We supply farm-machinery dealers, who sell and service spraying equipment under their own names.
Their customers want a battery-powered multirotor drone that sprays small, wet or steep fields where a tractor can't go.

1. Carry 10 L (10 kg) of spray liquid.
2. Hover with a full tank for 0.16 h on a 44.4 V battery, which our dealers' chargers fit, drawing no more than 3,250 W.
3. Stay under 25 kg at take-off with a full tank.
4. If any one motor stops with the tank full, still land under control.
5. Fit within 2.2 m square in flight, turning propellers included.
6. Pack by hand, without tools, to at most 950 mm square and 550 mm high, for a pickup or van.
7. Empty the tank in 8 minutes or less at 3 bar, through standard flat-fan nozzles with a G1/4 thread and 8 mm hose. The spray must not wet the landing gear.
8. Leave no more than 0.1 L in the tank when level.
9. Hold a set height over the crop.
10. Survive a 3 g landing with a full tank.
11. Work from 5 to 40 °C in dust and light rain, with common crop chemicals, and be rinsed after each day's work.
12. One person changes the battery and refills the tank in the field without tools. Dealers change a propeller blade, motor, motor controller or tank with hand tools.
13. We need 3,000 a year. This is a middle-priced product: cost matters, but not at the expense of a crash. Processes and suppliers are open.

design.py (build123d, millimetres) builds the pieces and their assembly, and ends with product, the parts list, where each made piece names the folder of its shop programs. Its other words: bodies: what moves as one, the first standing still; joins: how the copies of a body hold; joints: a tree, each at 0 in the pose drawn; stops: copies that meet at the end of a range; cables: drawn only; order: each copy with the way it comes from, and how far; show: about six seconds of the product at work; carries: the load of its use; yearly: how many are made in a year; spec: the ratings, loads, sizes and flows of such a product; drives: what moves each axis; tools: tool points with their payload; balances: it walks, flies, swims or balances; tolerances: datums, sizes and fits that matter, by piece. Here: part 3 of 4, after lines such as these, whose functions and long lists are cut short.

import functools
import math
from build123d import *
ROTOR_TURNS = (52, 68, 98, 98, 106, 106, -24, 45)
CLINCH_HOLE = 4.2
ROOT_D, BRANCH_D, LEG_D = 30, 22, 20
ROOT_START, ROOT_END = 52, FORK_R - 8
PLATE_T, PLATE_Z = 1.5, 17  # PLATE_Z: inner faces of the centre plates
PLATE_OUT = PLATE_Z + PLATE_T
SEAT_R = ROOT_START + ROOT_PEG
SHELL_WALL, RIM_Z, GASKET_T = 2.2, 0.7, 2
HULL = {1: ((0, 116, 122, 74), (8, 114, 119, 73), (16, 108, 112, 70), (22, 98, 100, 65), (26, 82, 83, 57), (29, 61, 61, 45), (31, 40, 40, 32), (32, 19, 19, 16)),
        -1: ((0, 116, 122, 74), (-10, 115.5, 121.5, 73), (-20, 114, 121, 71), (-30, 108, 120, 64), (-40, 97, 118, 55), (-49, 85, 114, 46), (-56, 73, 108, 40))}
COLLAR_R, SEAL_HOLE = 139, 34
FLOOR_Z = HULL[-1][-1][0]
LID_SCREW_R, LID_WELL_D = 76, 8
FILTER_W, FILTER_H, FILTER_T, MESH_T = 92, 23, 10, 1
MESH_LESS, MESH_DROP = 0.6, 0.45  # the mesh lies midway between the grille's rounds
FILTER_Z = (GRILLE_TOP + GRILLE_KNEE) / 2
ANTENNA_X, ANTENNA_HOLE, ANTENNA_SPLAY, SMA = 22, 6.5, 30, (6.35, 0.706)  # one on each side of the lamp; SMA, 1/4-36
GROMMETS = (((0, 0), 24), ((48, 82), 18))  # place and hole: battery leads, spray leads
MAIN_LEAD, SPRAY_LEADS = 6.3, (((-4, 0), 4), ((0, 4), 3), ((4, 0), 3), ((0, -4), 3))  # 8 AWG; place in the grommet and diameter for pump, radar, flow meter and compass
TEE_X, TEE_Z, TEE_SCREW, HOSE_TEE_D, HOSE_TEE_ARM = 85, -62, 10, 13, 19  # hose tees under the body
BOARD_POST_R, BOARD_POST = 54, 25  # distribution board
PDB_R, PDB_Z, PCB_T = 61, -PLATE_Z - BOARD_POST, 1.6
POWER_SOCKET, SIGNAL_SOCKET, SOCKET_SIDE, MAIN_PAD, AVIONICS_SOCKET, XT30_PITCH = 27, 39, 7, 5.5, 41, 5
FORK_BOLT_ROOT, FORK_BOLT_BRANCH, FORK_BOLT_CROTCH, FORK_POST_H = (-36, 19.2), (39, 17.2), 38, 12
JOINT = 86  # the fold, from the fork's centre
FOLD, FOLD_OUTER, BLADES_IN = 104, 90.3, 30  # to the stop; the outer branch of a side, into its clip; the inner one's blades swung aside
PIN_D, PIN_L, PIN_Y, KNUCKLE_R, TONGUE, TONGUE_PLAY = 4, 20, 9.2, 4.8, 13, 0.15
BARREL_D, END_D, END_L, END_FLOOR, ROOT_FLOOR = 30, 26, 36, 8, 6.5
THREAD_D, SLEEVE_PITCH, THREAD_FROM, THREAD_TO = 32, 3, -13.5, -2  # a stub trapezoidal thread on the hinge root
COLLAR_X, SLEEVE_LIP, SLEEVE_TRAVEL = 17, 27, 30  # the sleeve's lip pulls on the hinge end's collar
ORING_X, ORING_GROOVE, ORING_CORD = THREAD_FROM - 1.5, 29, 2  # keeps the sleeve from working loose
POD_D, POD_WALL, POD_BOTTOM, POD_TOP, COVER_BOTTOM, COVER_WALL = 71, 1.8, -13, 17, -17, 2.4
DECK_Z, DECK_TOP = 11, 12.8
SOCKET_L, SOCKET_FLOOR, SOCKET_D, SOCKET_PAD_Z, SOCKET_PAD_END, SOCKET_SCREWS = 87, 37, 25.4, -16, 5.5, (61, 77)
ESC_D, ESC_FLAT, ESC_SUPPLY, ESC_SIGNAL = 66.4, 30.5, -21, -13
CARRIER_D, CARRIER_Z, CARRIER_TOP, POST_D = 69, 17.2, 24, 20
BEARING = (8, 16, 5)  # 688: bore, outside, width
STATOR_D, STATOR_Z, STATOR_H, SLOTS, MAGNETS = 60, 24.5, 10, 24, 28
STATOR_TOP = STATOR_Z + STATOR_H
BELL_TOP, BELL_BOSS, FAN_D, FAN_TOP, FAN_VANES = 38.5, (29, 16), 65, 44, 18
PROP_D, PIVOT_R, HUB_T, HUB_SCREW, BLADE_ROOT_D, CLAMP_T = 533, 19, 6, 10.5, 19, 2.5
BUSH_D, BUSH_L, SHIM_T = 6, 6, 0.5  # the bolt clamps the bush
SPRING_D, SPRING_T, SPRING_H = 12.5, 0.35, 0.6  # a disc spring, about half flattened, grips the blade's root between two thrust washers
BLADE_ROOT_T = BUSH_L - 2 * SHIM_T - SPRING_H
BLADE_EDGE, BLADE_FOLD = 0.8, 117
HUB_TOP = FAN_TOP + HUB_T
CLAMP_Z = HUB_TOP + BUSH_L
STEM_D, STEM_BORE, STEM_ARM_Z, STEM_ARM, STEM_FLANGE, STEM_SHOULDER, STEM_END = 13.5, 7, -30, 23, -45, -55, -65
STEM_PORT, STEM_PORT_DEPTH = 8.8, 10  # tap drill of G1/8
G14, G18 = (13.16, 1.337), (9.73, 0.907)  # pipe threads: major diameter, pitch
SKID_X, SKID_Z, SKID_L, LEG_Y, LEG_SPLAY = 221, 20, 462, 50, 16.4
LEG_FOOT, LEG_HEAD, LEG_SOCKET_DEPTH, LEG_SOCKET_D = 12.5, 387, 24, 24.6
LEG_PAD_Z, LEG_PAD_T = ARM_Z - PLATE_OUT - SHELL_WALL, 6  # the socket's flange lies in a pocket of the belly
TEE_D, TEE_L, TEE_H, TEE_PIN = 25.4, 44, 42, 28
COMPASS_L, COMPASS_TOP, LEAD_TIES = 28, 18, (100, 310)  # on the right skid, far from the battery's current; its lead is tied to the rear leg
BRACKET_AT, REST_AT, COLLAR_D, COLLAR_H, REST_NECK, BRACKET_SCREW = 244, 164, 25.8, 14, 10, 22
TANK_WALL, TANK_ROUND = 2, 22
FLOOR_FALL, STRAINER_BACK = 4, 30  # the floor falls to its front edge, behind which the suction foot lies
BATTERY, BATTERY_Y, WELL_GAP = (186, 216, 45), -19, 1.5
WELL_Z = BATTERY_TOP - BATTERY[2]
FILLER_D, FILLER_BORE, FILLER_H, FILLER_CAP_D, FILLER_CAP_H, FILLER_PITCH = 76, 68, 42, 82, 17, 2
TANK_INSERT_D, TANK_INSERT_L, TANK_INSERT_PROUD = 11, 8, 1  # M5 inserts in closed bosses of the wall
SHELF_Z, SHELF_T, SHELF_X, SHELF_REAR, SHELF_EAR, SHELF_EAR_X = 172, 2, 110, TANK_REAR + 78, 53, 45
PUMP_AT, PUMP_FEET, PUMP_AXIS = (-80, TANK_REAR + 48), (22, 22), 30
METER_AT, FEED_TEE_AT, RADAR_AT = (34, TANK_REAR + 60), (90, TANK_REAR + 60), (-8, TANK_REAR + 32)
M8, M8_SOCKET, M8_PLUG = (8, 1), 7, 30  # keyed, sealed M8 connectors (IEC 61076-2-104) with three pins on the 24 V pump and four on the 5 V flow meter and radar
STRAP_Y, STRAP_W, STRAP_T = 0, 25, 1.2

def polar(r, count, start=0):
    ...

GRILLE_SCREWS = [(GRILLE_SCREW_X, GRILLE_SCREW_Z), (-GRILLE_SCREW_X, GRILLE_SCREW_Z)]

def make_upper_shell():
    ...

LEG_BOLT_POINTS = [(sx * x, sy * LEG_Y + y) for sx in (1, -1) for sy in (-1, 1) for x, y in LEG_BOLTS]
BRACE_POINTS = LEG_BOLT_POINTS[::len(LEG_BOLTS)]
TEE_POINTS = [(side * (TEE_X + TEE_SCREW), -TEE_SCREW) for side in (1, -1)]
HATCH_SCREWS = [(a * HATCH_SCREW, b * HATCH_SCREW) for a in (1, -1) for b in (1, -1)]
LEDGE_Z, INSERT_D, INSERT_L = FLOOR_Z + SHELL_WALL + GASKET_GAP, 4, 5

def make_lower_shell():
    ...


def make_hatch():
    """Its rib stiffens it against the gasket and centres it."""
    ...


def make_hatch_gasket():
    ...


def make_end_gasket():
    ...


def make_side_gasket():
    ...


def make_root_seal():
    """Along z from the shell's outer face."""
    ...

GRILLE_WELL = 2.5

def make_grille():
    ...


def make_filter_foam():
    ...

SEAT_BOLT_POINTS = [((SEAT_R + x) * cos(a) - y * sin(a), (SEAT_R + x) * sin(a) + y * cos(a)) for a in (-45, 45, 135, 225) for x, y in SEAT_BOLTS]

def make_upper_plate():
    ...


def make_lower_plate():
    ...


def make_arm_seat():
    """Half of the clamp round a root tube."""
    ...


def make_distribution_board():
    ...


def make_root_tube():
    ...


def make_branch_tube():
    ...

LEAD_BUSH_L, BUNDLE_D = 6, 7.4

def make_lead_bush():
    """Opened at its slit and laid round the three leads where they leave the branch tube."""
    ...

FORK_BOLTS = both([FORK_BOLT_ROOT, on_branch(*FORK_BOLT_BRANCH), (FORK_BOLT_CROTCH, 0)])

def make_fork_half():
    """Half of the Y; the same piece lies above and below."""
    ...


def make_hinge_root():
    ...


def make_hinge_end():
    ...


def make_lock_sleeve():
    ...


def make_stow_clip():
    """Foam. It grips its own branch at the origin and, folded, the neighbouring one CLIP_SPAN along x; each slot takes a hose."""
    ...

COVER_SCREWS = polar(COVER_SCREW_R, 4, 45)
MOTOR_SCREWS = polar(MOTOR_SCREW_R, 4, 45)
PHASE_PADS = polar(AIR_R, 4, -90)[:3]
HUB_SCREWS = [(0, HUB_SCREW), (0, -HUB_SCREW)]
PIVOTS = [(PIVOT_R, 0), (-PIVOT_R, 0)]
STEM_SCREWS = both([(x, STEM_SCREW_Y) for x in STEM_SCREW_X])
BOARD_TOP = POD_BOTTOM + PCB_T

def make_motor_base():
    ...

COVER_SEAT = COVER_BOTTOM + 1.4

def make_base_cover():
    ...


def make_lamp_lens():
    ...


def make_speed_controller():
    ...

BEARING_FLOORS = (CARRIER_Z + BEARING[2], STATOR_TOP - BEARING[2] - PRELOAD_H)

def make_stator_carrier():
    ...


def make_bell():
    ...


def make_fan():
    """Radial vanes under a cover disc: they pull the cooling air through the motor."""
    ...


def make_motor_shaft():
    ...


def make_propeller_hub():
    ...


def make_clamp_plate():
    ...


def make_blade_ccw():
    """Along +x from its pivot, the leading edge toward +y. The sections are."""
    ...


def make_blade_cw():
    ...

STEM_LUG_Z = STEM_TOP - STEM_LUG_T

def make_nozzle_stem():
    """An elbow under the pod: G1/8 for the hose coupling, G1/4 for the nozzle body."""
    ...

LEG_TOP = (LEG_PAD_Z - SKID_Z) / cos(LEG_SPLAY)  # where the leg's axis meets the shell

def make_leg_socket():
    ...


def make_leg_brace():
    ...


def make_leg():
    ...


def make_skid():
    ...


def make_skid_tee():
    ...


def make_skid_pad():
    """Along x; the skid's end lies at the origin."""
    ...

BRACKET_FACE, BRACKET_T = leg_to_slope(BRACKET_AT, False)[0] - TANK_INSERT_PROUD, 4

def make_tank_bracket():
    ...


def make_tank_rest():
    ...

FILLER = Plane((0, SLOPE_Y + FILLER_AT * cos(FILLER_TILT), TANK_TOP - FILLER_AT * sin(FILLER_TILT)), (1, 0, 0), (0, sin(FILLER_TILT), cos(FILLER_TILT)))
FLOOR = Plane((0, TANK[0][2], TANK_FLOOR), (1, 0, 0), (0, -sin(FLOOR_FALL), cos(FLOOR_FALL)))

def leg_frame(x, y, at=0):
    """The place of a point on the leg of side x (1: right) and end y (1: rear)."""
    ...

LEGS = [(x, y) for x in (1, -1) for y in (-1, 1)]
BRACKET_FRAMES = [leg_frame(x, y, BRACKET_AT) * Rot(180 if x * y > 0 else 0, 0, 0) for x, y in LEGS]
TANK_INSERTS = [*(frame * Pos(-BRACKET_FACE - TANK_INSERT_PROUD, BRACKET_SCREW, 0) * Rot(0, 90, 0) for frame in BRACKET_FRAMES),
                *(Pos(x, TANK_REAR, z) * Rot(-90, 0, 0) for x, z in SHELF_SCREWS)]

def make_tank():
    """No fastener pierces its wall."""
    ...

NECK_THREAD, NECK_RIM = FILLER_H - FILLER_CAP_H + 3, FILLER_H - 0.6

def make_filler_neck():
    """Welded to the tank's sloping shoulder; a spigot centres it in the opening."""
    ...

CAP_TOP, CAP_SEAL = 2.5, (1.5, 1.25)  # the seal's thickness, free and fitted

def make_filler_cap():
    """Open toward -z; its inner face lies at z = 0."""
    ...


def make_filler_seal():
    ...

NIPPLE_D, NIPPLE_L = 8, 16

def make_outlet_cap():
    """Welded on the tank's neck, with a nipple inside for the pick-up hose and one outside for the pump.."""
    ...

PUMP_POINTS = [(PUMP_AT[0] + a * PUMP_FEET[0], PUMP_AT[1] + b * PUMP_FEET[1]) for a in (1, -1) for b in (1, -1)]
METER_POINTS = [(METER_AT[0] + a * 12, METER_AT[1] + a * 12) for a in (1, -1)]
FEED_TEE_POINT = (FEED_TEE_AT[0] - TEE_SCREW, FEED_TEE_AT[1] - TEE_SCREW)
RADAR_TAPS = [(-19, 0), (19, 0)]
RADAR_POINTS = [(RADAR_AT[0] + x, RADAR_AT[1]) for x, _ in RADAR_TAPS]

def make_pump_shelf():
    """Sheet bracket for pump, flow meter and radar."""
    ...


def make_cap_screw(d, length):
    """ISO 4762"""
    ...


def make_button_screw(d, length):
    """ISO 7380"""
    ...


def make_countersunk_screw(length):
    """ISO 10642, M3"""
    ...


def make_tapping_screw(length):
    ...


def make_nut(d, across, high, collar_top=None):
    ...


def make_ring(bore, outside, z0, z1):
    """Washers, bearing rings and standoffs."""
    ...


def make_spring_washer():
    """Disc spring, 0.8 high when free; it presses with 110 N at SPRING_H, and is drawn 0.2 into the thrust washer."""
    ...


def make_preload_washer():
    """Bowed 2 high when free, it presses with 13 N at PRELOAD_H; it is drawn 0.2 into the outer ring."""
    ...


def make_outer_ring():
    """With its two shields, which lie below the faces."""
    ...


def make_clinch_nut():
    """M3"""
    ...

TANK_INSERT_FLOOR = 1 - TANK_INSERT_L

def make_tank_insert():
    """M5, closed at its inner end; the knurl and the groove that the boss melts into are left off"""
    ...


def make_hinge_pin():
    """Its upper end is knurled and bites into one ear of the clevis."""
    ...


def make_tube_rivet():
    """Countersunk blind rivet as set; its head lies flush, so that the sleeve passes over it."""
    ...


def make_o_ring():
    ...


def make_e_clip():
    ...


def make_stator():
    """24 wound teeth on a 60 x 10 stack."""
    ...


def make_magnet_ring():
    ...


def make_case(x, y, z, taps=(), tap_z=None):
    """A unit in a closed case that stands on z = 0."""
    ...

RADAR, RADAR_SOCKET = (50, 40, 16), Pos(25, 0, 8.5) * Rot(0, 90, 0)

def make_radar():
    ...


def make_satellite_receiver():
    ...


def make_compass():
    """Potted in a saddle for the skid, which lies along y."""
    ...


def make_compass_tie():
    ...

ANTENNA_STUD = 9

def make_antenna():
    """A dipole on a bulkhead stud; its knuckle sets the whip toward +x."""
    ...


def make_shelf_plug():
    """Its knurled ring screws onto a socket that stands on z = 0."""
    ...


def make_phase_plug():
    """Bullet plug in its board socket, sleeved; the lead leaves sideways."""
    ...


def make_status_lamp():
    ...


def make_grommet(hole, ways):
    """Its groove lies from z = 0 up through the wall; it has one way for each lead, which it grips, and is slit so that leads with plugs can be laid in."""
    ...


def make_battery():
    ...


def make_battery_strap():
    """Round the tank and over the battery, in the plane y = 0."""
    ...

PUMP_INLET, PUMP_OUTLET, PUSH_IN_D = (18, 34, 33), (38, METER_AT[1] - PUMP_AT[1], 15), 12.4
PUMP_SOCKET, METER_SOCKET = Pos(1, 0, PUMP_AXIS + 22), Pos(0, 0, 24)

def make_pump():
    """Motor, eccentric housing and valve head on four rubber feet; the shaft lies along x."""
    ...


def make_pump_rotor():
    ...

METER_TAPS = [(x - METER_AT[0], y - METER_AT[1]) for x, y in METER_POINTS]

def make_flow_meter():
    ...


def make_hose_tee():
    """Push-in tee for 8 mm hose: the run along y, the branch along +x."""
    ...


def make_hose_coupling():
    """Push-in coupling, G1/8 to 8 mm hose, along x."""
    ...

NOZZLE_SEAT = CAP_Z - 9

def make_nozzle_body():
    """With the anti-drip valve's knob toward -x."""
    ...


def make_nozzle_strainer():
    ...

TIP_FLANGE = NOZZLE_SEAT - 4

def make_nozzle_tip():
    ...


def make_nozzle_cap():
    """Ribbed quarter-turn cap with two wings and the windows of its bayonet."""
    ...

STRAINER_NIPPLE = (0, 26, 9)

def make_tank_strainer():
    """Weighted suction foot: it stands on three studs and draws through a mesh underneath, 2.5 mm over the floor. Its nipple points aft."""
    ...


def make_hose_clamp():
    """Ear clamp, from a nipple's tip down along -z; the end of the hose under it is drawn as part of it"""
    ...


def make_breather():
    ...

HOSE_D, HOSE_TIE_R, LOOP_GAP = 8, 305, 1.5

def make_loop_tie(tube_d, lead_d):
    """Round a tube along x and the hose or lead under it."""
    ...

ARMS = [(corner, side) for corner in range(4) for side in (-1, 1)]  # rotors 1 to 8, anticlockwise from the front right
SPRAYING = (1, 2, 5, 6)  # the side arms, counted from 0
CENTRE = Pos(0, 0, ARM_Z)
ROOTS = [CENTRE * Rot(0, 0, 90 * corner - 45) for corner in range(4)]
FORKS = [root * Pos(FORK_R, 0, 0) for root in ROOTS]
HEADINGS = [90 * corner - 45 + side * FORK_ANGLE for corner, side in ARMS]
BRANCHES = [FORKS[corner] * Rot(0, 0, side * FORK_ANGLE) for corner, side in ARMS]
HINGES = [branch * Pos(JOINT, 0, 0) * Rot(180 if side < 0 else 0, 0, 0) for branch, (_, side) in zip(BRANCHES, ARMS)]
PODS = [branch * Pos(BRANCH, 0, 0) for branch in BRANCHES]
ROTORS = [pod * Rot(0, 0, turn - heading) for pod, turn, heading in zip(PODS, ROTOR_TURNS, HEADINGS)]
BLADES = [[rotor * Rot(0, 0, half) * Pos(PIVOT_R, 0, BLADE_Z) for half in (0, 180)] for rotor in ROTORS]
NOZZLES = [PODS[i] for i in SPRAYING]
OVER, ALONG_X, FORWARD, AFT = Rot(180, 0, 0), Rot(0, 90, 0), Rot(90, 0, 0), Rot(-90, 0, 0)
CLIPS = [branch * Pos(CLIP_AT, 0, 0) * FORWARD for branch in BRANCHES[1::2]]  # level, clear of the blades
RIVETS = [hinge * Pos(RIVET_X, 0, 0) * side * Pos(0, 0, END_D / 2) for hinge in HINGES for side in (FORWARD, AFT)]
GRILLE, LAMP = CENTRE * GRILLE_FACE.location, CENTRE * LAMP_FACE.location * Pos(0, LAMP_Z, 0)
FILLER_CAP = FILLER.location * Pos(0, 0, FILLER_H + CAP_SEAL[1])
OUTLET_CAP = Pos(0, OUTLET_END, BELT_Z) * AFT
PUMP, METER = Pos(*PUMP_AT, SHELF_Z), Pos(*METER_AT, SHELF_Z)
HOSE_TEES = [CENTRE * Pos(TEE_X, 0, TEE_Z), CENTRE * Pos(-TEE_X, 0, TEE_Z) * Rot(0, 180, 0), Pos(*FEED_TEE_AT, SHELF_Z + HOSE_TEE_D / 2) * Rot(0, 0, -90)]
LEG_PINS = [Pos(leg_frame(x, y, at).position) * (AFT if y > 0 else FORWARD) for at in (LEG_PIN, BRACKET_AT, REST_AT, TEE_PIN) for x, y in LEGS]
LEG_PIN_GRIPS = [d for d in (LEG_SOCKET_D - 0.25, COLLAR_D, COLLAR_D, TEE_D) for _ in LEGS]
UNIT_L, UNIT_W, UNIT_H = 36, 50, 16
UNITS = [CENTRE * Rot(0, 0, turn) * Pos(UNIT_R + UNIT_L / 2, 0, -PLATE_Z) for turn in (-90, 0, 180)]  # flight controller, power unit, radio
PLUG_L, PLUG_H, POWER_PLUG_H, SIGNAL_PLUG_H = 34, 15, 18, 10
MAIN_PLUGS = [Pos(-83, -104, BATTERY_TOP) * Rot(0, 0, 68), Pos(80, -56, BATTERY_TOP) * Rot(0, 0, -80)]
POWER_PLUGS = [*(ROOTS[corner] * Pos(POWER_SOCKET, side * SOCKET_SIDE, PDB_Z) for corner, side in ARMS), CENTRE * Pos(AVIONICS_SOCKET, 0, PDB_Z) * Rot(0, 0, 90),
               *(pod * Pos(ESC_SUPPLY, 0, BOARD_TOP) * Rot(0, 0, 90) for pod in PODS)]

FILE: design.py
SIGNAL_PLUGS = [*(ROOTS[corner] * Pos(SIGNAL_SOCKET, side * SOCKET_SIDE, PDB_Z) for corner, side in ARMS), *(pod * Pos(ESC_SIGNAL, 0, BOARD_TOP) for pod in PODS)]
STRAINER = FLOOR.location * Pos(0, STRAINER_BACK, TANK_WALL)
HOSE_CLAMPS = [STRAINER * Pos(*STRAINER_NIPPLE) * AFT, OUTLET_CAP * Pos(0, 0, -NIPPLE_L) * OVER, OUTLET_CAP * Pos(0, 0, CAP_TOP + NIPPLE_L), PUMP * Pos(*PUMP_INLET) * AFT]
RECEIVER = CENTRE * Pos(0, 0, HULL[1][-1][0] - SHELL_WALL - 10)
COMPASS, COMPASS_LEG = Pos(SKID_X, LEG_Y + TEE_L / 2 + COMPASS_L / 2 + 4, SKID_Z), leg_frame(1, 1) * Rot(0, 0, 115)
ANTENNAS = [LAMP * Rot(0, 0, turn) * Pos(ANTENNA_X, 0, 0) for turn in (0, 180)]
RADAR_PLACE = Pos(*RADAR_AT, SHELF_Z - SHELF_T) * OVER
PUMP_PLUG, SHELF_PLUGS = PUMP * PUMP_SOCKET, [RADAR_PLACE * RADAR_SOCKET, METER * METER_SOCKET]


if __name__ == "__main__":
    seat, fork_half, fan, hub = make_arm_seat(), make_fork_half(), make_fan(), make_propeller_hub()
    root_tube, root_seal, branch_tube, stow_clip = make_root_tube(), make_root_seal(), make_branch_tube(), make_stow_clip()
    hinge_root, hinge_end, sleeve, hinge_pin, o_ring = make_hinge_root(), make_hinge_end(), make_lock_sleeve(), make_hinge_pin(), make_o_ring()
    rivet, leg_brace, antenna, shelf_plug = make_tube_rivet(), make_leg_brace(), make_antenna(), make_shelf_plug()
    antenna_nut, lead_tie, phase_plug, preload_washer = make_nut(SMA[0], 9, 2.5), make_loop_tie(LEG_D, SPRAY_LEADS[3][1]), make_phase_plug(), make_preload_washer()
    base, cover, lens, controller = make_motor_base(), make_base_cover(), make_lamp_lens(), make_speed_controller()
    carrier, stator, magnet_ring, bell, shaft, e_clip = make_stator_carrier(), make_stator(), make_magnet_ring(), make_bell(), make_motor_shaft(), make_e_clip()
    inner_ring, outer_ring = make_ring(BEARING[0], 10.6, 0, BEARING[2]), make_outer_ring()
    clamp_plate, blade_ccw, blade_cw = make_clamp_plate(), make_blade_ccw(), make_blade_cw()
    bush, shim, spring_washer = make_ring(4.2, BUSH_D, 0, BUSH_L), make_ring(6.2, SPRING_D, 0, SHIM_T), make_spring_washer()
    washer, insert, hatch_screw, hose_clamp = make_ring(3.2, 7, 0, 0.5), make_ring(3, INSERT_D, -INSERT_L, 0), make_countersunk_screw(8), make_hose_clamp()
    stem, coupling, nozzle_body, nozzle_cap, nozzle_tip = make_nozzle_stem(), make_hose_coupling(), make_nozzle_body(), make_nozzle_cap(), make_nozzle_tip()
    nozzle_strainer, nozzle_gasket, hose_tee, hose_tie = make_nozzle_strainer(), make_ring(6, 17.6, TIP_FLANGE, NOZZLE_SEAT - 1.5), make_hose_tee(), make_loop_tie(ROOT_D, HOSE_D)
    leg_socket, leg, skid, skid_tee, skid_pad = make_leg_socket(), make_leg(), make_skid(), make_skid_tee(), make_skid_pad()
    bracket, rest, tank_insert, foam = make_tank_bracket(), make_tank_rest(), make_tank_insert(), make_filter_foam()
    end_gasket, side_gasket, lead_bush = make_end_gasket(), make_side_gasket(), make_lead_bush()
    lock_nut, clinch_nut, standoff = make_nut(3, 5.5, 2.4, 4), make_clinch_nut(), make_ring(3, CLINCH_HOLE, 0, BOARD_POST)
    power_plug, signal_plug = make_case(10.2, 5.2, POWER_PLUG_H), make_case(5.8, 10, SIGNAL_PLUG_H)
    button, cap, tapping = functools.cache(make_button_screw), functools.cache(make_cap_screw), functools.cache(make_tapping_screw)
    bearing_heights = (CARRIER_Z, STATOR_TOP - BEARING[2])
    assembly = Compound(children=[
        CENTRE * Pos(0, 0, -PLATE_OUT) * make_lower_plate(),  # Lower plate-1
        CENTRE * Pos(0, 0, PLATE_Z) * make_upper_plate(),  # Upper plate-1
        CENTRE * make_upper_shell(),  # Upper shell-1
        CENTRE * make_lower_shell(),  # Lower shell-1
        *[CENTRE * Pos(0, 0, -RIM_Z) * Rot(0, 0, turn) * end_gasket for turn in (0, 180)],  # End gasket
        *[CENTRE * Pos(0, 0, -RIM_Z) * Rot(0, 0, turn) * side_gasket for turn in (0, 180)],  # Side gasket
        *[CENTRE * Pos(x, y, PLATE_Z) * OVER * clinch_nut for x, y in polar(LID_SCREW_R, 4)],  # Lid nut
        *[CENTRE * Pos(x, y, PLATE_OUT + SHELL_WALL) * button(3, 8) for x, y in polar(LID_SCREW_R, 4)],  # Lid screw
        CENTRE * make_hatch(),  # Hatch-1
        CENTRE * Pos(0, 0, FLOOR_Z + SHELL_WALL) * make_hatch_gasket(),  # Hatch gasket-1
        *[CENTRE * Pos(x, y, LEDGE_Z) * OVER * insert for x, y in HATCH_SCREWS],  # Hatch insert
        *[CENTRE * Pos(x, y, FLOOR_Z) * OVER * hatch_screw for x, y in HATCH_SCREWS],  # Hatch screw
        GRILLE * make_grille(),  # Grille-1
        *[GRILLE * Pos(0, FILTER_Z, layer * FILTER_T) * foam for layer in (0, 1)],  # Filter foam
        GRILLE * Pos(0, FILTER_Z - MESH_DROP, 2 * FILTER_T) * make_case(FILTER_W - MESH_LESS, FILTER_H - MESH_LESS, MESH_T),  # Filter mesh-1

        *[GRILLE * Pos(x, y, GRILLE_WELL) * tapping(9.5) for x, y in GRILLE_SCREWS],  # Grille screw
        *[root * Pos(SEAT_R, 0, 0) * half * seat for half in (OVER, Pos()) for root in ROOTS],  # Arm seat
        *[CENTRE * Pos(x, y, PLATE_OUT) * cap(3, 40) for x, y in SEAT_BOLT_POINTS],  # Seat bolt
        *[CENTRE * Pos(x, y, -PLATE_OUT) * OVER * clinch_nut for x, y in SEAT_BOLT_POINTS],  # Seat nut
        CENTRE * Pos(0, 0, PDB_Z - PCB_T) * make_distribution_board(),  # Distribution board-1
        *[CENTRE * Pos(x, y, -PLATE_Z) * OVER * standoff for x, y in polar(BOARD_POST_R, 4)],  # Standoff
        *[CENTRE * Pos(x, y, PDB_Z - PCB_T) * OVER * button(3, 8) for x, y in polar(BOARD_POST_R, 4)],  # Board screw
        *[place * power_plug for place in POWER_PLUGS],  # Power plug
        *[place * signal_plug for place in SIGNAL_PLUGS],  # Signal plug
        UNITS[0] * make_case(UNIT_L, UNIT_W, UNIT_H),  # Flight controller-1
        UNITS[1] * make_case(UNIT_L, UNIT_W, UNIT_H),  # Power unit-1
        UNITS[2] * make_case(UNIT_L, UNIT_W, UNIT_H),  # Radio-1
        RECEIVER * make_satellite_receiver(),  # Satellite receiver-1
        COMPASS * make_compass(),  # Compass-1
        COMPASS * make_compass_tie(),  # Compass tie-1
        *[COMPASS_LEG * Pos(0, 0, z) * Rot(0, -90, 0) * lead_tie for z in LEAD_TIES],  # Lead tie
        *[place * antenna for place in ANTENNAS],  # Antenna
        *[place * Pos(0, 0, -SHELL_WALL) * OVER * antenna_nut for place in ANTENNAS],  # Antenna nut
        LAMP * make_status_lamp(),  # Status lamp-1
        LAMP * Pos(0, 0, -SHELL_WALL) * OVER * make_nut(12, 18, 6),  # Lamp nut-1
        CENTRE * Pos(*GROMMETS[0][0], FLOOR_Z) * make_grommet(GROMMETS[0][1], [(point, MAIN_LEAD) for point in polar(MAIN_PAD, 2)]),  # Battery grommet-1
        CENTRE * Pos(*GROMMETS[1][0], FLOOR_Z) * make_grommet(GROMMETS[1][1], SPRAY_LEADS),  # Spray grommet-1
        *[root * Pos(ROOT_START, 0, 0) * ALONG_X * root_tube for root in ROOTS],  # Root tube
        *[root * Pos(COLLAR_R, 0, 0) * ALONG_X * root_seal for root in ROOTS],  # Root seal
        *[fork * half * fork_half for half in (OVER, Pos()) for fork in FORKS],  # Fork half
        *[fork * half * Pos(x, y, FORK_POST_H) * washer for fork in FORKS for half in (Pos(), OVER) for x, y in FORK_BOLTS],  # Fork washer
        *[fork * Pos(x, y, FORK_POST_H + 0.5) * button(3, 30) for fork in FORKS for x, y in FORK_BOLTS],  # Fork bolt
        *[fork * Pos(x, y, -FORK_POST_H - 0.5) * OVER * lock_nut for fork in FORKS for x, y in FORK_BOLTS],  # Fork nut
        *[hinge * hinge_root for hinge in HINGES],  # Hinge root
        *[hinge * hinge_end for hinge in HINGES],  # Hinge end
        *[hinge * Pos(0, PIN_Y, -PIN_L / 2) * hinge_pin for hinge in HINGES],  # Hinge pin
        *[hinge * Pos(ORING_X, 0, 0) * ALONG_X * o_ring for hinge in HINGES],  # Sleeve ring
        *[hinge * Plane.YZ.location * sleeve for hinge in HINGES],  # Lock sleeve
        *[branch * Pos(JOINT + END_FLOOR, 0, 0) * ALONG_X * branch_tube for branch in BRANCHES],  # Branch tube
        *[place * rivet for place in RIVETS],  # Tube rivet
        *[place * ALONG_X * OVER * stow_clip for place in CLIPS],  # Stowage clip
        *[pod * Pos(-SOCKET_FLOOR - LEAD_BUSH_L - 0.5, 0, 0) * ALONG_X * lead_bush for pod in PODS],  # Lead bush
        *[pod * base for pod in PODS],  # Motor base
        *[pod * Pos(-x, 0, SOCKET_PAD_Z) * OVER * button(3, 6) for pod in PODS for x in SOCKET_SCREWS],  # Tube screw
        *[pod * lens for pod in PODS],  # Lamp lens
        *[pod * Pos(0, 0, POD_BOTTOM) * controller for pod in PODS],  # Speed controller
        *[pod * Pos(x, y, BOARD_TOP) * phase_plug for pod in PODS for x, y in PHASE_PADS],  # Phase plug
        *[pod * cover for pod in PODS],  # Base cover
        *[pod * Pos(x, y, COVER_SEAT) * OVER * button(3, 10) for pod in PODS for x, y in COVER_SCREWS],  # Cover screw
        *[pod * carrier for pod in PODS],  # Stator carrier
        *[pod * Pos(x, y, DECK_Z) * OVER * cap(3, 8) for pod in PODS for x, y in MOTOR_SCREWS],  # Motor screw
        *[pod * stator for pod in PODS],  # Stator
        *[pod * Pos(0, 0, z) * outer_ring for z in bearing_heights for pod in PODS],  # Bearing outer ring
        *[pod * Pos(0, 0, BEARING_FLOORS[1]) * preload_washer for pod in PODS],  # Preload washer
        *[rotor * Pos(0, 0, z) * inner_ring for z in bearing_heights for rotor in ROTORS],  # Bearing inner ring
        *[rotor * shaft for rotor in ROTORS],  # Motor shaft
        *[pod * Pos(0, 0, CARRIER_Z - 0.7) * e_clip for pod in PODS],  # Shaft clip
        *[rotor * bell for rotor in ROTORS],  # Bell
        *[rotor * magnet_ring for rotor in ROTORS],  # Magnet ring
        *[rotor * fan for rotor in ROTORS],  # Fan
        *[rotor * Pos(0, 0, FAN_TOP) * hub for rotor in ROTORS],  # Propeller hub
        *[rotor * Pos(x, y, HUB_TOP) * cap(3, 12) for rotor in ROTORS for x, y in HUB_SCREWS],  # Hub screw
        *[place * blade_ccw for pair in BLADES[0::2] for place in pair],  # Blade CCW
        *[place * blade_cw for pair in BLADES[1::2] for place in pair],  # Blade CW
        *[rotor * Pos(x, y, HUB_TOP) * bush for rotor in ROTORS for x, y in PIVOTS],  # Blade bush
        *[rotor * Pos(x, y, HUB_TOP) * spring_washer for rotor in ROTORS for x, y in PIVOTS],  # Spring washer
        *[rotor * Pos(x, y, CLAMP_Z - SHIM_T - z) * shim for z in (BLADE_ROOT_T + SHIM_T, 0) for rotor in ROTORS for x, y in PIVOTS],  # Blade washer
        *[rotor * Pos(0, 0, CLAMP_Z) * clamp_plate for rotor in ROTORS],  # Clamp plate
        *[rotor * Pos(x, y, CLAMP_Z + CLAMP_T) * cap(4, 14) for rotor in ROTORS for x, y in PIVOTS],  # Blade bolt
        *[pod * stem for pod in NOZZLES],  # Nozzle stem
        *[pod * Pos(x, y, STEM_LUG_Z) * OVER * tapping(9.5) for pod in NOZZLES for x, y in STEM_SCREWS],  # Stem screw
        *[pod * Pos(0, 0, STEM_ARM_Z) * coupling for pod in NOZZLES],  # Hose coupling
        *[pod * nozzle_body for pod in NOZZLES],  # Nozzle body
        *[pod * nozzle_strainer for pod in NOZZLES],  # Nozzle strainer
        *[pod * nozzle_gasket for pod in NOZZLES],  # Nozzle gasket
        *[pod * nozzle_tip for pod in NOZZLES],  # Nozzle tip
        *[pod * nozzle_cap for pod in NOZZLES],  # Nozzle cap
        *[root * Pos(HOSE_TIE_R, 0, 0) * hose_tie for root in ROOTS],  # Hose tie
        *[leg_frame(x, y, LEG_TOP) * leg_socket for x, y in LEGS],  # Leg socket
        *[CENTRE * Pos(x, y, -PLATE_Z) * Rot(0, 0, 0 if x > 0 else 180) * leg_brace for x, y in BRACE_POINTS],  # Leg brace
        *[CENTRE * Pos(x, y, PLATE_OUT) * button(4, 10) for x, y in BRACE_POINTS],  # Brace screw
        *[Pos(x, y, LEG_PAD_Z - LEG_PAD_T) * OVER * button(4, 16) for x, y in LEG_BOLT_POINTS],  # Socket screw
        *[leg_frame(x, y, LEG_FOOT) * leg for x, y in LEGS],  # Leg
        *[leg_frame(x, y) * skid_tee for x, y in LEGS],  # Skid tee
        *[Pos(x * SKID_X, -SKID_L / 2, SKID_Z) * AFT * skid for x in (1, -1)],  # Skid
        *[Pos(x * SKID_X, y * SKID_L / 2, SKID_Z) * Rot(0, 0, 90 * y) * skid_pad for x, y in LEGS],  # Skid pad
        *[frame * bracket for frame in BRACKET_FRAMES],  # Tank bracket
        *[leg_frame(x, y, REST_AT) * rest for x, y in LEGS],  # Tank rest
        *[place * Pos(0, 0, grip / 2) * button(3, 30) for place, grip in zip(LEG_PINS, LEG_PIN_GRIPS)],  # Leg bolt
        *[place * Pos(0, 0, -grip / 2) * OVER * lock_nut for place, grip in zip(LEG_PINS, LEG_PIN_GRIPS)],  # Leg nut
        Pos() * make_tank(),  # Tank-1
        *[place * tank_insert for place in TANK_INSERTS],  # Tank insert
        *[place * Pos(0, 0, TANK_INSERT_PROUD + BRACKET_T) * button(5, 10) for place in TANK_INSERTS[:4]],  # Tank screw
        FILLER.location * make_filler_neck(),  # Filler neck-1
        FILLER_CAP * make_filler_cap(),  # Filler cap-1
        FILLER_CAP * OVER * make_filler_seal(),  # Filler seal-1
        FILLER_CAP * make_breather(),  # Breather-1
        OUTLET_CAP * make_outlet_cap(),  # Outlet cap-1
        STRAINER * make_tank_strainer(),  # Tank strainer-1
        *[place * hose_clamp for place in HOSE_CLAMPS],  # Hose clamp
        Pos() * make_pump_shelf(),  # Pump shelf-1
        *[place * Pos(0, 0, TANK_INSERT_PROUD + SHELF_T) * button(5, 8) for place in TANK_INSERTS[4:]],  # Shelf screw
        PUMP * make_pump(),  # Pump-1
        PUMP * make_pump_rotor(),  # Pump rotor-1
        METER * make_flow_meter(),  # Flow meter-1
        *[Pos(x, y, SHELF_Z - SHELF_T) * OVER * button(3, 6) for x, y in PUMP_POINTS],  # Pump screw
        *[Pos(x, y, SHELF_Z - SHELF_T) * OVER * button(3, 8) for x, y in METER_POINTS],  # Meter screw
        RADAR_PLACE * make_radar(),  # Radar-1
        PUMP_PLUG * shelf_plug,  # Pump plug-1
        *[place * shelf_plug for place in SHELF_PLUGS],  # Shelf plug
        *[Pos(x, y, SHELF_Z) * button(3, 8) for x, y in RADAR_POINTS],  # Radar screw
        *[place * hose_tee for place in HOSE_TEES],  # Hose tee
        *[CENTRE * Pos(x, y, TEE_Z - HOSE_TEE_D / 2) * OVER * tapping(22) for x, y in TEE_POINTS],  # Tee screw
        Pos(*FEED_TEE_POINT, SHELF_Z + HOSE_TEE_D) * button(3, 20),  # Tee bolt-1
        Pos(*FEED_TEE_POINT, SHELF_Z - SHELF_T) * OVER * lock_nut,  # Tee nut-1
        Pos(0, BATTERY_Y, WELL_Z) * make_battery(),  # Battery-1
        Pos(0, STRAP_Y, 0) * make_battery_strap(),  # Battery strap-1
        MAIN_PLUGS[0] * make_case(PLUG_L, 13, PLUG_H),  # Anti-spark plug-1
        MAIN_PLUGS[1] * make_case(PLUG_L, 11, PLUG_H - 4),  # Return plug-1
    ])


# ---------------------------------------------------------------- the product

def at(place, x=0, y=0, z=0):
    return [round(v, 3) for v in (place * Pos(x, y, z)).position]


def way(place, x=0, y=0, z=0):
    return [round(v, 5) for v in ((place * Pos(x, y, z)).position - place.position).normalized()]


def some(name, first, last=None):
    """Copies first to last of a piece, or its first so many."""
    first, last = (1, first) if last is None else (first, last)
    return [f"{name}-{n}" for n in range(first, last + 1)]


def share(name, i, each=1):
    """The copies that belong to arm i, counted from 0."""
    return some(name, i * each + 1, (i + 1) * each)


def blade_name(i, half):
    return f"Blade {'CW' if i % 2 else 'CCW'}-{i // 2 * 2 + half + 1}"


def thread(male, size, start, end):
    return {"male": male, "d": size[0], "pitch": size[1], "from": list(start), "to": list(end)}


def tapped(points, depth, size=(3, 0.5)):
    return [thread(False, size, (x, y, 0), (x, y, depth)) for x, y in points]


def socket_thread(place):
    return thread(True, M8, at(place, z=M8_SOCKET), at(place))


BLACK, BLACK_METAL, WHITE, BRIGHT = "#26272a plastic", "#232427 paint", "#f1f0ee plastic", "aluminium"
ANODISED = BLACK_METAL
NYLON, ALLOY = "PA6-GF30", "aluminium A380"
SPONGE = ("foam", "#dcdcda plastic")  # closed-cell EPDM with an adhesive back; the filter is open-cell polyurethane, the clips EVA
MADE = {
    "Upper shell": ("PC-ABS", WHITE), "Lower shell": ("PC-ABS", WHITE), "Hatch": ("PC-ABS", WHITE),
    "End gasket": SPONGE, "Side gasket": SPONGE, "Hatch gasket": SPONGE,
    "Root seal": ("rubber EPDM", "black rubber"), "Grille": ("ASA", BLACK), "Filter foam": ("foam", "#3a3a3a plastic"),
    "Upper plate": ("aluminium 5052-H32", ANODISED), "Lower plate": ("aluminium 5052-H32", ANODISED), "Arm seat": (ALLOY, BRIGHT),
    "Distribution board": ("FR4", "green plastic"), "Speed controller": ("FR4", "green plastic"),
    "Root tube": ("carbon fibre", BLACK), "Branch tube": ("carbon fibre", BLACK), "Fork half": (NYLON, BLACK),
    "Hinge root": (NYLON, BLACK), "Hinge end": (NYLON, BLACK), "Lock sleeve": (NYLON, BLACK), "Stowage clip": ("foam", "#2c2c2b plastic"),
    "Lead bush": ("rubber EPDM", "black rubber"),
    "Motor base": (ALLOY, BLACK_METAL), "Base cover": (NYLON, BLACK), "Lamp lens": ("PC", "#e8e8e4 plastic"), "Stator carrier": (ALLOY, BRIGHT), "Bell": (ALLOY, BRIGHT),
    "Motor shaft": ("stainless steel 420", "stainless steel"), "Fan": (NYLON, BLACK), "Propeller hub": ("aluminium 7075-T6", ANODISED),
    "Clamp plate": ("aluminium 5052-H32", ANODISED), "Blade CCW": (NYLON, BLACK), "Blade CW": (NYLON, BLACK), "Nozzle stem": ("PP-GF30", BLACK),
    "Leg brace": (ALLOY, BRIGHT), "Leg socket": (ALLOY, BLACK_METAL), "Leg": ("carbon fibre", BLACK), "Skid": ("carbon fibre", BLACK), "Skid tee": (NYLON, BLACK),
    "Skid pad": ("rubber EPDM", "#454542 plastic"), "Tank bracket": (NYLON, BLACK), "Tank rest": (NYLON, BLACK),
    "Tank": ("HDPE", "#eef0ea plastic"), "Filler neck": ("HDPE", "#eef0ea plastic"), "Filler cap": ("PP", BLACK), "Outlet cap": ("HDPE", BLACK),
    "Filler seal": ("rubber FKM", "black rubber"), "Pump shelf": ("aluminium 5052-H32", ANODISED),
}
FILLER_THREAD = (FILLER_D, FILLER_PITCH)
CUT_THREADS = {
    "Filler neck": [thread(True, FILLER_THREAD, (0, 0, NECK_RIM), (0, 0, NECK_THREAD))],
    "Filler cap": [thread(False, FILLER_THREAD, (0, 0, CAP_TOP - FILLER_CAP_H), (0, 0, -4))],
    "Nozzle stem": [thread(True, G14, (0, 0, STEM_END), (0, 0, STEM_SHOULDER - 2)), thread(False, G18, (-STEM_ARM, 0, STEM_ARM_Z), (STEM_PORT_DEPTH - 2 - STEM_ARM, 0, STEM_ARM_Z))],
}
# Lid, hatch and socket screws have a dry nylon patch (DIN 267-28), because liquid thread locker cracks the PC-ABS that they pass through
# Every other machine screw without a nylon-insert nut is set with medium thread locker, which is not listed as a join
STANDARD = {
    "Hatch insert": "INSERT M3x5", "Hatch screw": "ISO10642 M3x8", "Fork washer": "ISO7089 M3", "Meter screw": "ISO7380 M3x8",
    "Lid nut": "CLINCH M3", "Lid screw": "ISO7380 M3x8", "Grille screw": "TAPPING 2.9x9.5", "Seat bolt": "ISO4762 M3x40", "Seat nut": "CLINCH M3",
    "Standoff": "STANDOFF M3x25", "Board screw": "ISO7380 M3x8", "Lamp nut": "ISO4035 M12x0.75", "Fork bolt": "ISO7380 M3x30", "Fork nut": "ISO10511 M3",
    "Sleeve ring": "ORING 29x2", "Tube screw": "ISO7380 M3x6", "Cover screw": "ISO7380 M3x10", "Motor screw": "ISO4762 M3x8",
    "Bearing outer ring": "BEARING 688", "Bearing inner ring": "BEARING 688", "Shaft clip": "DIN6799 6", "Hub screw": "ISO4762 M3x12",
    "Blade bolt": "ISO4762 M4x14", "Stem screw": "TAPPING 2.9x9.5", "Brace screw": "ISO7380 M4x10", "Socket screw": "ISO7380 M4x16", "Leg bolt": "ISO7380 M3x30",
    "Leg nut": "ISO10511 M3", "Tank screw": "ISO7380 M5x10", "Shelf screw": "ISO7380 M5x8", "Pump screw": "ISO7380 M3x6", "Radar screw": "ISO7380 M3x8",
    "Tee screw": "TAPPING 2.9x22", "Tee bolt": "ISO7380 M3x20", "Tee nut": "ISO10511 M3",
}
MOTOR = "frameless outrunner motor 6010, 130 rpm/V, 24N28P, 44.4 V 770 W"
DIAPHRAGM_PUMP = "diaphragm pump with 24 V 40 W motor, 3.5 L/min, with bypass relief valve at 5 bar, 8 mm nipple and push-in outlet, on rubber feet"
DIPOLE = "2.4 GHz dipole antenna with SMA bulkhead socket, nut and coaxial lead"
NOZZLE = "spray nozzle G1/4 with sealing ring, anti-drip valve, 100 mesh strainer, quarter-turn cap and 110-01 flat-fan tip"
UNITS_BOUGHT = {  # what it is, material, finish, grams
    "Stator": (MOTOR, "copper", "copper", 125), "Magnet ring": (MOTOR, "steel", BLACK_METAL, 52),
    "Flight controller": ("flight controller 5 V 3 W with gyroscopes, accelerometers and barometer", "aluminium", "#55585c paint", 66),
    "Power unit": ("power unit 12S to 5 V 3 A and pulse-width controlled 24 V 3 A, fused", "aluminium", BLACK_METAL, 70),
    "Radio": ("2.4 GHz radio link 5 V 1 W", "ABS", BLACK, 35), "Satellite receiver": ("satellite receiver 5 V 0.5 W", "ABS", BLACK, 30),
    "Compass": ("potted three-axis compass 5 V 0.1 W", "ABS", BLACK, 7), "Compass tie": ("cable tie 4.8 mm", "PA6", BLACK, 1), "Lead tie": ("cable tie 4.8 mm with lead loop", "PA6", BLACK, 1),
    "Antenna": (DIPOLE, "ABS", BLACK, 9), "Antenna nut": (DIPOLE, "brass", "brass", 0.7),
    "Pump plug": ("moulded M8 plug, 3 pins, 4 A, IP67", "PA6", BLACK, 5),
    "Shelf plug": ("moulded M8 plug, 4 pins, 4 A, IP67", "PA6", BLACK, 5), "Phase plug": ("3.5 mm bullet plug and board socket, 30 A", "brass", BLACK, 0.8),
    "Status lamp": ("LED indicator M12, 5 V 0.5 W", "PC", "#58c06a plastic", 8), "Radar": ("24 GHz height radar 5 V 1.5 W", "ABS", BLACK, 45),
    "Filter mesh": ("stainless filter mesh, cut to size", "stainless steel", "#3c3d3c paint", 4),
    "Power plug": ("XT30 plug and board socket, 30 A", "PA6", "#e8b820 plastic", 3), "Signal plug": ("JST XH 3-pin plug and board socket", "PA6", WHITE, 1),
    "Battery grommet": ("slit two-way cable grommet for a 24 mm hole", "rubber", "black rubber", 3), "Spray grommet": ("slit four-way cable grommet for an 18 mm hole", "rubber", "black rubber", 2),
    "Battery": ("lithium-polymer battery 12S 44.4 V 15 Ah with protection board, fuse and thermistor", "ABS", "#55585c plastic", 3700),
    "Battery strap": ("hook-and-loop strap 25 mm", "fabric", "#dcdcd6 plastic", 18),
    "Anti-spark plug": ("anti-spark plug pair 150 A", "PA6", "#f0b428 plastic", 16), "Return plug": ("single-pole plug pair 150 A", "PA6", BLACK, 14),
    "Pump": (DIAPHRAGM_PUMP, "PP", BLACK, 220), "Pump rotor": (DIAPHRAGM_PUMP, "steel", "steel", 80),
    "Flow meter": ("turbine flow meter 5 V, 0.3 to 6 L/min, push-in ports for 8 mm hose", "acetal", WHITE, 25), "Hose tee": ("push-in tee for 8 mm hose", "acetal", "#e6e0d0 plastic", 9),
    "Hose coupling": ("push-in coupling G1/8 with sealing ring, 8 mm hose", "stainless steel", "#77797b paint", 10), "Hose tie": ("cable tie 4.8 mm with hose loop", "PA6", BLACK, 1),
    "Nozzle body": (NOZZLE, "PP", BLACK, 24), "Nozzle cap": (NOZZLE, "acetal", "#e2581c plastic", 6), "Nozzle tip": (NOZZLE, "acetal", "#e2581c plastic", 2),
    "Nozzle strainer": (NOZZLE, "stainless steel", "stainless steel", 2), "Nozzle gasket": (NOZZLE, "rubber FKM", "black rubber", 1),
    "Tank insert": ("blind heat-set insert M5, 11 x 9, knurled and grooved", "brass", "brass", 5), "Tank strainer": ("weighted suction foot, 50 mesh, 8 mm nipple", "stainless steel", "stainless steel", 25),
    "Breather": ("snap-in breather vent for a 6 mm hole", "TPE", BLACK, 1), "Hose clamp": ("ear clamp for 12 mm hose", "stainless steel", "stainless steel", 2),
    "Hinge pin": ("hinge pin 4 x 20 with one knurled end", "stainless steel", "stainless steel", 2),
    "Tube rivet": ("countersunk blind rivet 3 x 6", "stainless steel", "blackened steel", 0.4),
    "Blade bush": ("spacer bush 4.2 x 6 x 6", "stainless steel", "stainless steel", 0.7), "Blade washer": ("PTFE-faced thrust washer 6.2 x 12.5 x 0.5", "stainless steel", "stainless steel", 0.3),
    "Spring washer": ("disc spring DIN 2093 C 12.5 x 6.2 x 0.35, 0.8 high", "stainless steel", "stainless steel", 0.25),
    "Preload washer": ("curved spring washer for a 688 bearing, 12 x 15.8 x 0.25, 2 high", "stainless steel", "stainless steel", 0.15),
}
BOUGHT_THREADS = {
    "Status lamp": [thread(True, (12, 0.75), (0, 0, -16), (0, 0, 0))], "Radar": [*tapped(RADAR_TAPS, 7), socket_thread(RADAR_SOCKET)],
    "Pump": [*tapped([(x - PUMP_AT[0], y - PUMP_AT[1]) for x, y in PUMP_POINTS], 6), socket_thread(PUMP_SOCKET)], "Flow meter": [*tapped(METER_TAPS, 8), socket_thread(METER_SOCKET)],
    **{plug: [thread(False, M8, (0, 0, 1), (0, 0, M8_SOCKET))] for plug in ("Pump plug", "Shelf plug")},
    "Antenna": [thread(True, SMA, (0, 0, -ANTENNA_STUD), (0, 0, 0))], "Antenna nut": tapped([(0, 0)], 2.5, SMA),
    "Tank insert": [thread(False, (5, 0.8), (0, 0, TANK_INSERT_PROUD), (0, 0, TANK_INSERT_FLOOR))],
    "Hose coupling": [thread(True, G18, (5.5 - STEM_ARM, 0, 0), (-STEM_ARM, 0, 0))], "Nozzle body": [thread(False, G14, (0, 0, STEM_SHOULDER - 2.5), (0, 0, STEM_END - 1.5))],
}
pieces = {name: {"folder": name.lower().replace(" ", "_"), "material": material, "finish": finish} for name, (material, finish) in MADE.items()}
pieces |= {name: {"bought": size, "finish": "stainless steel"} if size.startswith(("ISO", "TAP")) else {"bought": size} for name, size in STANDARD.items()}
pieces |= {name: {"bought": what, "material": material, "finish": finish, "grams": grams} for name, (what, material, finish, grams) in UNITS_BOUGHT.items()}
for name, threads in (CUT_THREADS | BOUGHT_THREADS).items():
    pieces[name]["threads"] = threads
for name in ("Battery strap", "Hose tie", "Lead tie", "Compass tie", "Spring washer", "Preload washer"):
    pieces[name]["flexible"] = True
pieces["Tube rivet"]["set"] = True

UP, DOWN = [0, 0, 1], [0, 0, -1]
SLEEVE_OPEN = SLEEVE_TRAVEL / SLEEVE_PITCH * 360
NOZZLE_PARTS = ("Nozzle body", "Nozzle strainer", "Nozzle gasket", "Nozzle tip", "Nozzle cap")
bodies = {"frame": ["Lower plate-1"], "pump shaft": ["Pump rotor-1"], "filler cap": ["Filler cap-1", "Filler seal-1", "Breather-1"]}
# For folding, each hub stands across its branch and both blades trail; on the inner branch of a side they are swung toward the body
across = [round((heading + 90 - turn) % 360, 1) for heading, turn in zip(HEADINGS, ROTOR_TURNS)]
stowed = [{f"rotor {i + 1}": across[i] + (BLADES_IN if side < 0 else 0), f"blade {i + 1}a": 90, f"blade {i + 1}b": -90} for i, (_, side) in enumerate(ARMS)]
joins, joints, stops, drives = [], [], [], []

for i, (corner, side) in enumerate(ARMS):
    n, hinge, pod = i + 1, HINGES[i], PODS[i]
    branch = [f"{name}-{n}" for name in ("Hinge end", "Branch tube", "Lead bush", "Motor base", "Lamp lens", "Speed controller", "Base cover", "Stator carrier", "Stator", "Bearing outer ring")]
    branch += [f"Preload washer-{n}", f"Power plug-{n + 9}", f"Signal plug-{n + 8}", *share("Phase plug", i, 3)]
    branch += [f"Bearing outer ring-{n + 8}", *share("Tube rivet", i, 2), *share("Tube screw", i, 2), *share("Cover screw", i, 4), *share("Motor screw", i, 4)]
    if i in SPRAYING:
        k = SPRAYING.index(i)
        branch += [*(f"{name}-{k + 1}" for name in ("Nozzle stem", "Hose coupling", *NOZZLE_PARTS)), *share("Stem screw", k, 4)]
    bodies[f"branch {n}"] = branch
    bodies[f"sleeve {n}"] = [f"Lock sleeve-{n}"]
    bodies[f"rotor {n}"] = [*(f"{name}-{n}" for name in ("Bell", "Magnet ring", "Motor shaft", "Shaft clip", "Fan", "Propeller hub", "Clamp plate", "Bearing inner ring")),
                            f"Bearing inner ring-{n + 8}", *share("Hub screw", i, 2), *share("Blade washer", i + 8, 2),
                            *(copy for name in ("Blade bolt", "Blade bush", "Spring washer", "Blade washer") for copy in share(name, i, 2))]
    joins += [[f"Hinge root-{n}", f"Fork half-{corner + 1}", "glue"], [f"Hinge root-{n}", f"Fork half-{corner + 5}", "glue"], [f"Hinge pin-{n}", f"Hinge root-{n}", "press"],
              [f"Branch tube-{n}", f"Hinge end-{n}", "glue"], [f"Branch tube-{n}", f"Motor base-{n}", "glue"], [f"Lamp lens-{n}", f"Motor base-{n}", "glue"],
              [f"Stator-{n}", f"Stator carrier-{n}", "glue"], [f"Magnet ring-{n}", f"Bell-{n}", "glue"], [f"Motor shaft-{n}", f"Bell-{n}", "press"], [f"Shaft clip-{n}", f"Motor shaft-{n}", "snap"],
              [f"Lead bush-{n}", f"Branch tube-{n}", "press"], [f"Power plug-{n}", "Distribution board-1", "solder"], [f"Signal plug-{n}", "Distribution board-1", "solder"]]
    joins += [[f"Bearing outer ring-{n}", f"Stator carrier-{n}", "glue"], *([f"Bearing inner ring-{m}", f"Motor shaft-{n}", "press"] for m in (n, n + 8)),
              *([plug, f"Speed controller-{n}", "solder"] for plug in (f"Power plug-{n + 9}", f"Signal plug-{n + 8}", *share("Phase plug", i, 3)))]
    # The sleeve leaves the root's thread after four turns, is slid back from the fold and swings with its branch; its joint screws all along
    joints += [
        {"name": f"fold {n}", "type": "hinge", "on": "frame", "moves": f"branch {n}", "at": at(hinge, 0, PIN_Y), "axis": way(hinge, z=1), "range": [0, FOLD],
         "after": {f"sleeve {n}": SLEEVE_OPEN, **stowed[i], **stowed[(i + side) % 8]}, "holds_by": [f"Hinge end-{n}", f"Hinge root-{n}"]},
        {"name": f"sleeve {n}", "type": "screw", "on": f"branch {n}", "moves": f"sleeve {n}", "at": at(hinge), "axis": way(hinge, 1), "pitch": SLEEVE_PITCH,
         "range": [0, SLEEVE_OPEN], "comes_out": True},
        {"name": f"rotor {n}", "type": "hinge", "on": f"branch {n}", "moves": f"rotor {n}", "at": at(pod, z=STATOR_Z), "axis": UP}]
    stops += [{"joint": f"fold {n}", "at": end, "between": [f"Hinge end-{n}", f"Hinge root-{n}"]} for end in (0, FOLD)]
    if side > 0:
        branch.append(f"Stowage clip-{corner + 1}")
        joins.append([f"Stowage clip-{corner + 1}", f"Branch tube-{n}", "glue"])
    for half, letter in enumerate("ab"):
        bodies[f"blade {n}{letter}"] = [blade_name(i, half)]
        joints.append({"name": f"blade {n}{letter}", "type": "hinge", "on": f"rotor {n}", "moves": f"blade {n}{letter}", "at": at(BLADES[i][half]), "axis": UP, "range": [-BLADE_FOLD, BLADE_FOLD],
                       "holds_by": [f"Blade washer-{2 * i + half + 17}", blade_name(i, half)]})
    # 130 rpm/V gives 0.073 N m/A and 5,770 rpm unloaded on 44.4 V. The blades lift 28 N at 3,850 rpm and 10 A (hover), 50 N at 5,150 rpm and 18 A (peak)
    drives.append({"joint": f"rotor {n}", "by": [f"Stator-{n}", f"Magnet ring-{n}"], "rated": 0.8, "peak": 1.3, "speed": 5150 * 6, "brake": False})
joints += [{"name": "pump", "type": "hinge", "on": "frame", "moves": "pump shaft", "at": at(PUMP, z=PUMP_AXIS), "axis": [1, 0, 0]},
           {"name": "filler cap", "type": "screw", "on": "frame", "moves": "filler cap", "at": at(FILLER_CAP), "axis": way(FILLER_CAP, z=1), "pitch": FILLER_PITCH,
            "range": [0, 2700], "comes_out": True}]
drives.append({"joint": "pump", "by": ["Pump-1", "Pump rotor-1"], "rated": 0.1, "peak": 0.2, "speed": 3000 * 6, "brake": False})
for k in range(4):
    n = k + 1
    joins += [*([f"Root tube-{n}", f"Fork half-{m}", "glue"] for m in (n, n + 4)), [f"Root seal-{n}", f"Root tube-{n}", "press"],
              [f"Lid nut-{n}", "Upper plate-1", "press"], [f"Standoff-{n}", "Lower plate-1", "press"], [f"Hose tie-{n}", f"Root tube-{n}", "tie"],
              [f"Leg-{n}", f"Leg socket-{n}", "glue"], [f"Skid-{k // 2 + 1}", f"Skid tee-{n}", "glue"], [f"Skid pad-{n}", f"Skid-{k // 2 + 1}", "press"]]
# The avionics and the compass sit on foam tape; the main plugs lie on the battery and are held by their leads
joins += [*([nut, "Lower plate-1", "press"] for nut in some("Seat nut", 16)),
          *([unit, "Lower plate-1", "glue"] for unit in ("Flight controller-1", "Power unit-1", "Radio-1")), ["Satellite receiver-1", "Upper shell-1", "glue"],
          *([f"Hose clamp-{k}", nipple, "clamp"] for k, nipple in enumerate(("Tank strainer-1", "Outlet cap-1", "Outlet cap-1", "Pump-1"), 1)),
          *([insert, "Lower shell-1", "press"] for insert in some("Hatch insert", 4)), *([insert, "Tank-1", "press"] for insert in some("Tank insert", 8)),  # pressed in hot
          ["Hatch gasket-1", "Hatch-1", "glue"], *([gasket, "Lower shell-1", "glue"] for gasket in some("End gasket", 2) + some("Side gasket", 2)),
          ["Power plug-9", "Distribution board-1", "solder"], ["Battery grommet-1", "Hatch-1", "snap"], ["Spray grommet-1", "Lower shell-1", "snap"],
          ["Filler neck-1", "Tank-1", "weld"], ["Outlet cap-1", "Tank-1", "weld"], ["Breather-1", "Filler cap-1", "snap"],
          ["Filler seal-1", "Filler cap-1", "press"], ["Tank strainer-1", "Tank-1", "rests"], ["Battery strap-1", "Tank-1", "tie"],
          ["Compass-1", "Skid-1", "glue"], ["Compass tie-1", "Skid-1", "tie"], *([tie, "Leg-2", "tie"] for tie in some("Lead tie", 2)),
          ["Anti-spark plug-1", "Battery-1", "rests"], ["Return plug-1", "Battery-1", "rests"]]


def put(copies, source=None, travel=30, **more):
    step = {"put": copies if isinstance(copies, list) else [copies], **more}
    return step | {"from": source, "travel": travel} if source else step


def arm_steps(corner):
    """A root tube and two hinge roots, closed into their fork with the leads of both motors; the adhesive also fills the seam between its halves."""
    n = corner + 1
    return [put(f"Fork half-{n}"), put([f"Root tube-{n}", *share("Hinge root", corner, 2)], UP), put(f"Fork half-{n + 4}", UP), put(share("Fork washer", 2 * corner, 5), UP, 10),
            put(share("Fork bolt", corner, 5), UP, 35), put(share("Fork washer", 2 * corner + 1, 5), DOWN, 10), put(share("Fork nut", corner, 5), DOWN, 10),
            put(f"Root seal-{n}", way(ROOTS[corner], -1), 100)]


def pod_steps(i):
    """The motor, built up on its carrier, and the base under it. Each bearing is pressed onto the shaft by its inner ring."""
    n, pod = i + 1, PODS[i]
    lower, upper = ([f"Bearing outer ring-{m}", f"Bearing inner ring-{m}"] for m in (n, n + 8))
    return [put(f"Stator carrier-{n}"), put(f"Stator-{n}", UP, 15), put(f"Preload washer-{n}", UP, 10),
            {"group": f"bell {n}", "steps": [put(f"Bell-{n}"), put(f"Magnet ring-{n}", DOWN, 5), put(f"Motor shaft-{n}", UP, 32), put(upper, DOWN, 22)]}, put(f"@bell {n}", UP, 25),
            put(lower, DOWN, 12), put(f"Shaft clip-{n}", way(pod, -1), 11), put(f"Motor base-{n}", DOWN, 10), put(share("Motor screw", i, 4), DOWN, 40),
            put(f"Lamp lens-{n}", way(pod, 1), 12)]


def branch_steps(i):
    """Tube and pod are threaded over the plugged leads that hang out of the fork; the controller is plugged in under the open pod."""
    n, out = i + 1, way(BRANCHES[i], 1)
    rivets = [put(f"Tube rivet-{k + 1}", way(RIVETS[k], z=1), 10) for k in (2 * i, 2 * i + 1)]
    return [put(f"Sleeve ring-{n}", out, 30), {"group": f"branch {n}", "steps": [put(f"Hinge end-{n}"), put(f"Branch tube-{n}", out, 30), *rivets]}, put(f"@branch {n}", out, 15),
            put(f"Hinge pin-{n}", way(HINGES[i], z=1), 25), put(f"Lock sleeve-{n}", path=[[travel * v for v in out] for travel in (15, 330)], lead=SLEEVE_PITCH, at=at(HINGES[i])),
            put(f"Lead bush-{n}", out, 10),
            {"group": f"pod {n}", "steps": pod_steps(i)}, put(f"@pod {n}", out, 55), put(share("Tube screw", i, 2), DOWN, 10),
            {"group": f"controller {n}", "steps": [put(f"Speed controller-{n}"), put([f"Power plug-{n + 9}", f"Signal plug-{n + 8}", *share("Phase plug", i, 3)], UP, 10)]}, put(f"@controller {n}", DOWN, 22),
            put(f"Base cover-{n}", DOWN, 10), put(share("Cover screw", i, 4), DOWN, 15)]


def gear_steps(k):
    """Two legs on their skid."""
    legs, along = (2 * k + 1, 2 * k + 2), way(leg_frame(1 - 2 * k, 1), z=1)
    return [put(f"Skid-{k + 1}"), *(put(f"{name}-{n}", [0, y, 0], 230) for n, y in zip(legs, (-1, 1)) for name in ("Skid tee", "Skid pad")),
            *(put([f"{name}-{n}" for n in legs], along, travel) for name, travel in (("Leg", 35), ("Tank rest", 240), ("Tank bracket", 160)))]


# The pick-up hose goes in by the filler and out by the rear neck, so both its clamps are crimped outside; it is long enough to fish the foot out for cleaning
foot_path = [at(Pos(Vector(at(FILLER.location, z=-85)) - STRAINER.position), y=-8), at(Pos(FILLER.z_dir * 150))]
tank_steps = [
    put("Tank-1"), *(put(f"Tank insert-{k + 1}", way(place, z=1), 20) for k, place in enumerate(TANK_INSERTS)), put("Filler neck-1", way(FILLER_CAP, z=1), 10),
    {"group": "foot", "steps": [put("Tank strainer-1"), put("Hose clamp-1", way(STRAINER, y=1), 12)]}, put("@foot", path=foot_path),
    {"group": "outlet", "steps": [put("Outlet cap-1"), put("Hose clamp-2", [0, -1, 0], 12)]}, put("@outlet", [0, 1, 0], 25),
    {"group": "cap", "steps": [put("Filler cap-1"), put("Filler seal-1", way(FILLER_CAP, z=-1), 15), put("Breather-1", way(FILLER_CAP, z=1), 10)]}, put("@cap", way(FILLER_CAP, z=1), 20),
    put("Pump shelf-1", [0, 1, 0], 60), put(some("Shelf screw", 4), [0, 1, 0], 15), put(["Pump-1", "Pump rotor-1"], UP, 60), put(["Flow meter-1", "Hose tee-3"], UP),
    put(some("Pump screw", 4) + some("Meter screw", 2), DOWN, 10), put(some("Hose clamp", 3, 4), [0, 1, 0], 12), put("Tee bolt-1", UP),
    put(["Tee nut-1", "Radar-1"], DOWN, 10), put(some("Radar screw", 2), UP, 10)]
order = [
    put("Lower plate-1"), put(some("Standoff", 4), UP), put(some("Seat nut", 16), DOWN),
    {"group": "board", "steps": [put("Distribution board-1"), put(some("Power plug", 9) + some("Signal plug", 8), UP, 10)]}, put("@board", DOWN), put(some("Board screw", 4), DOWN, 12),
    put([*some("Arm seat", 4), *some("Leg brace", 4), "Flight controller-1", "Power unit-1", "Radio-1"], UP),
    *(step for k in range(4) for step in ({"group": f"arm {k + 1}", "steps": arm_steps(k)}, put(f"@arm {k + 1}", UP))), put(some("Arm seat", 5, 8), UP),
    {"group": "deck", "steps": [put("Upper plate-1"), put(some("Lid nut", 4), DOWN, 5)]}, put("@deck", UP),
    put(some("Seat bolt", 16) + some("Brace screw", 4), UP, 50), *(step for i in range(8) for step in branch_steps(i)),
    {"group": "belly", "steps": [put("Lower shell-1"), put(["Spray grommet-1", *some("Hatch insert", 4)], DOWN, 12), put(["Status lamp-1", *some("Antenna", 2)], way(LAMP, z=1), 40),
                                 put(["Lamp nut-1", *some("Antenna nut", 2)], way(LAMP, z=-1), 16)]},
    put("@belly", DOWN, 60), put(some("Leg socket", 4), DOWN, 45), put(some("Socket screw", 12), DOWN, 15),
    {"group": "hatch", "steps": [put("Hatch-1"), put("Hatch gasket-1", UP, 10), put("Battery grommet-1", DOWN, 8)]}, put("@hatch", DOWN, 15), put(some("Hatch screw", 4), DOWN, 12),
    {"group": "intake", "steps": [put("Grille-1"), *(put(layer, way(GRILLE, z=-1), 25) for layer in ("Filter mesh-1", "Filter foam-2", "Filter foam-1"))]},
    put("@intake", way(GRILLE, z=1)), put(some("Grille screw", 2), way(GRILLE, z=1)),
    put(some("End gasket", 2) + some("Side gasket", 2), UP, 40),
    {"group": "lid", "steps": [put("Upper shell-1"), put("Satellite receiver-1", DOWN, 35)]}, put("@lid", UP, 40), put(some("Lid screw", 4), UP, 20),
    put(some("Hose tee", 2), DOWN, 15), put(some("Tee screw", 2), DOWN),
    *(step for k in range(2) for step in ({"group": f"gear {k + 1}", "steps": gear_steps(k)}, put(f"@gear {k + 1}", way(leg_frame(1 - 2 * k, 1), z=-1)))),
    *(put(some("Leg bolt", 16)[end::2], [0, y, 0], 35) for end, y in enumerate((-1, 1))),
    *(put(some("Leg nut", 16)[k::4], path=[[0, -12 * y, 0], [120 * x, 0, 0]]) for k, (x, y) in enumerate(LEGS)),
    {"group": "tank", "steps": tank_steps}, put("@tank", [0, 1, 0], 300), *(put(f"Tank screw-{k + 1}", way(TANK_INSERTS[k], z=1), 15) for k in range(4)),
    put("Pump plug-1", UP, 10), *(put(f"Shelf plug-{k + 1}", way(place, z=1), 10) for k, place in enumerate(SHELF_PLUGS)),
    put("Compass-1", UP, 10), put(["Compass tie-1", *some("Lead tie", 2)], in_place="tied"),
    put(some("Nozzle stem", 4), DOWN, 10), put(some("Stem screw", 16), DOWN, 15), *(put(f"Hose coupling-{k + 1}", way(pod, -1), 10) for k, pod in enumerate(NOZZLES)),
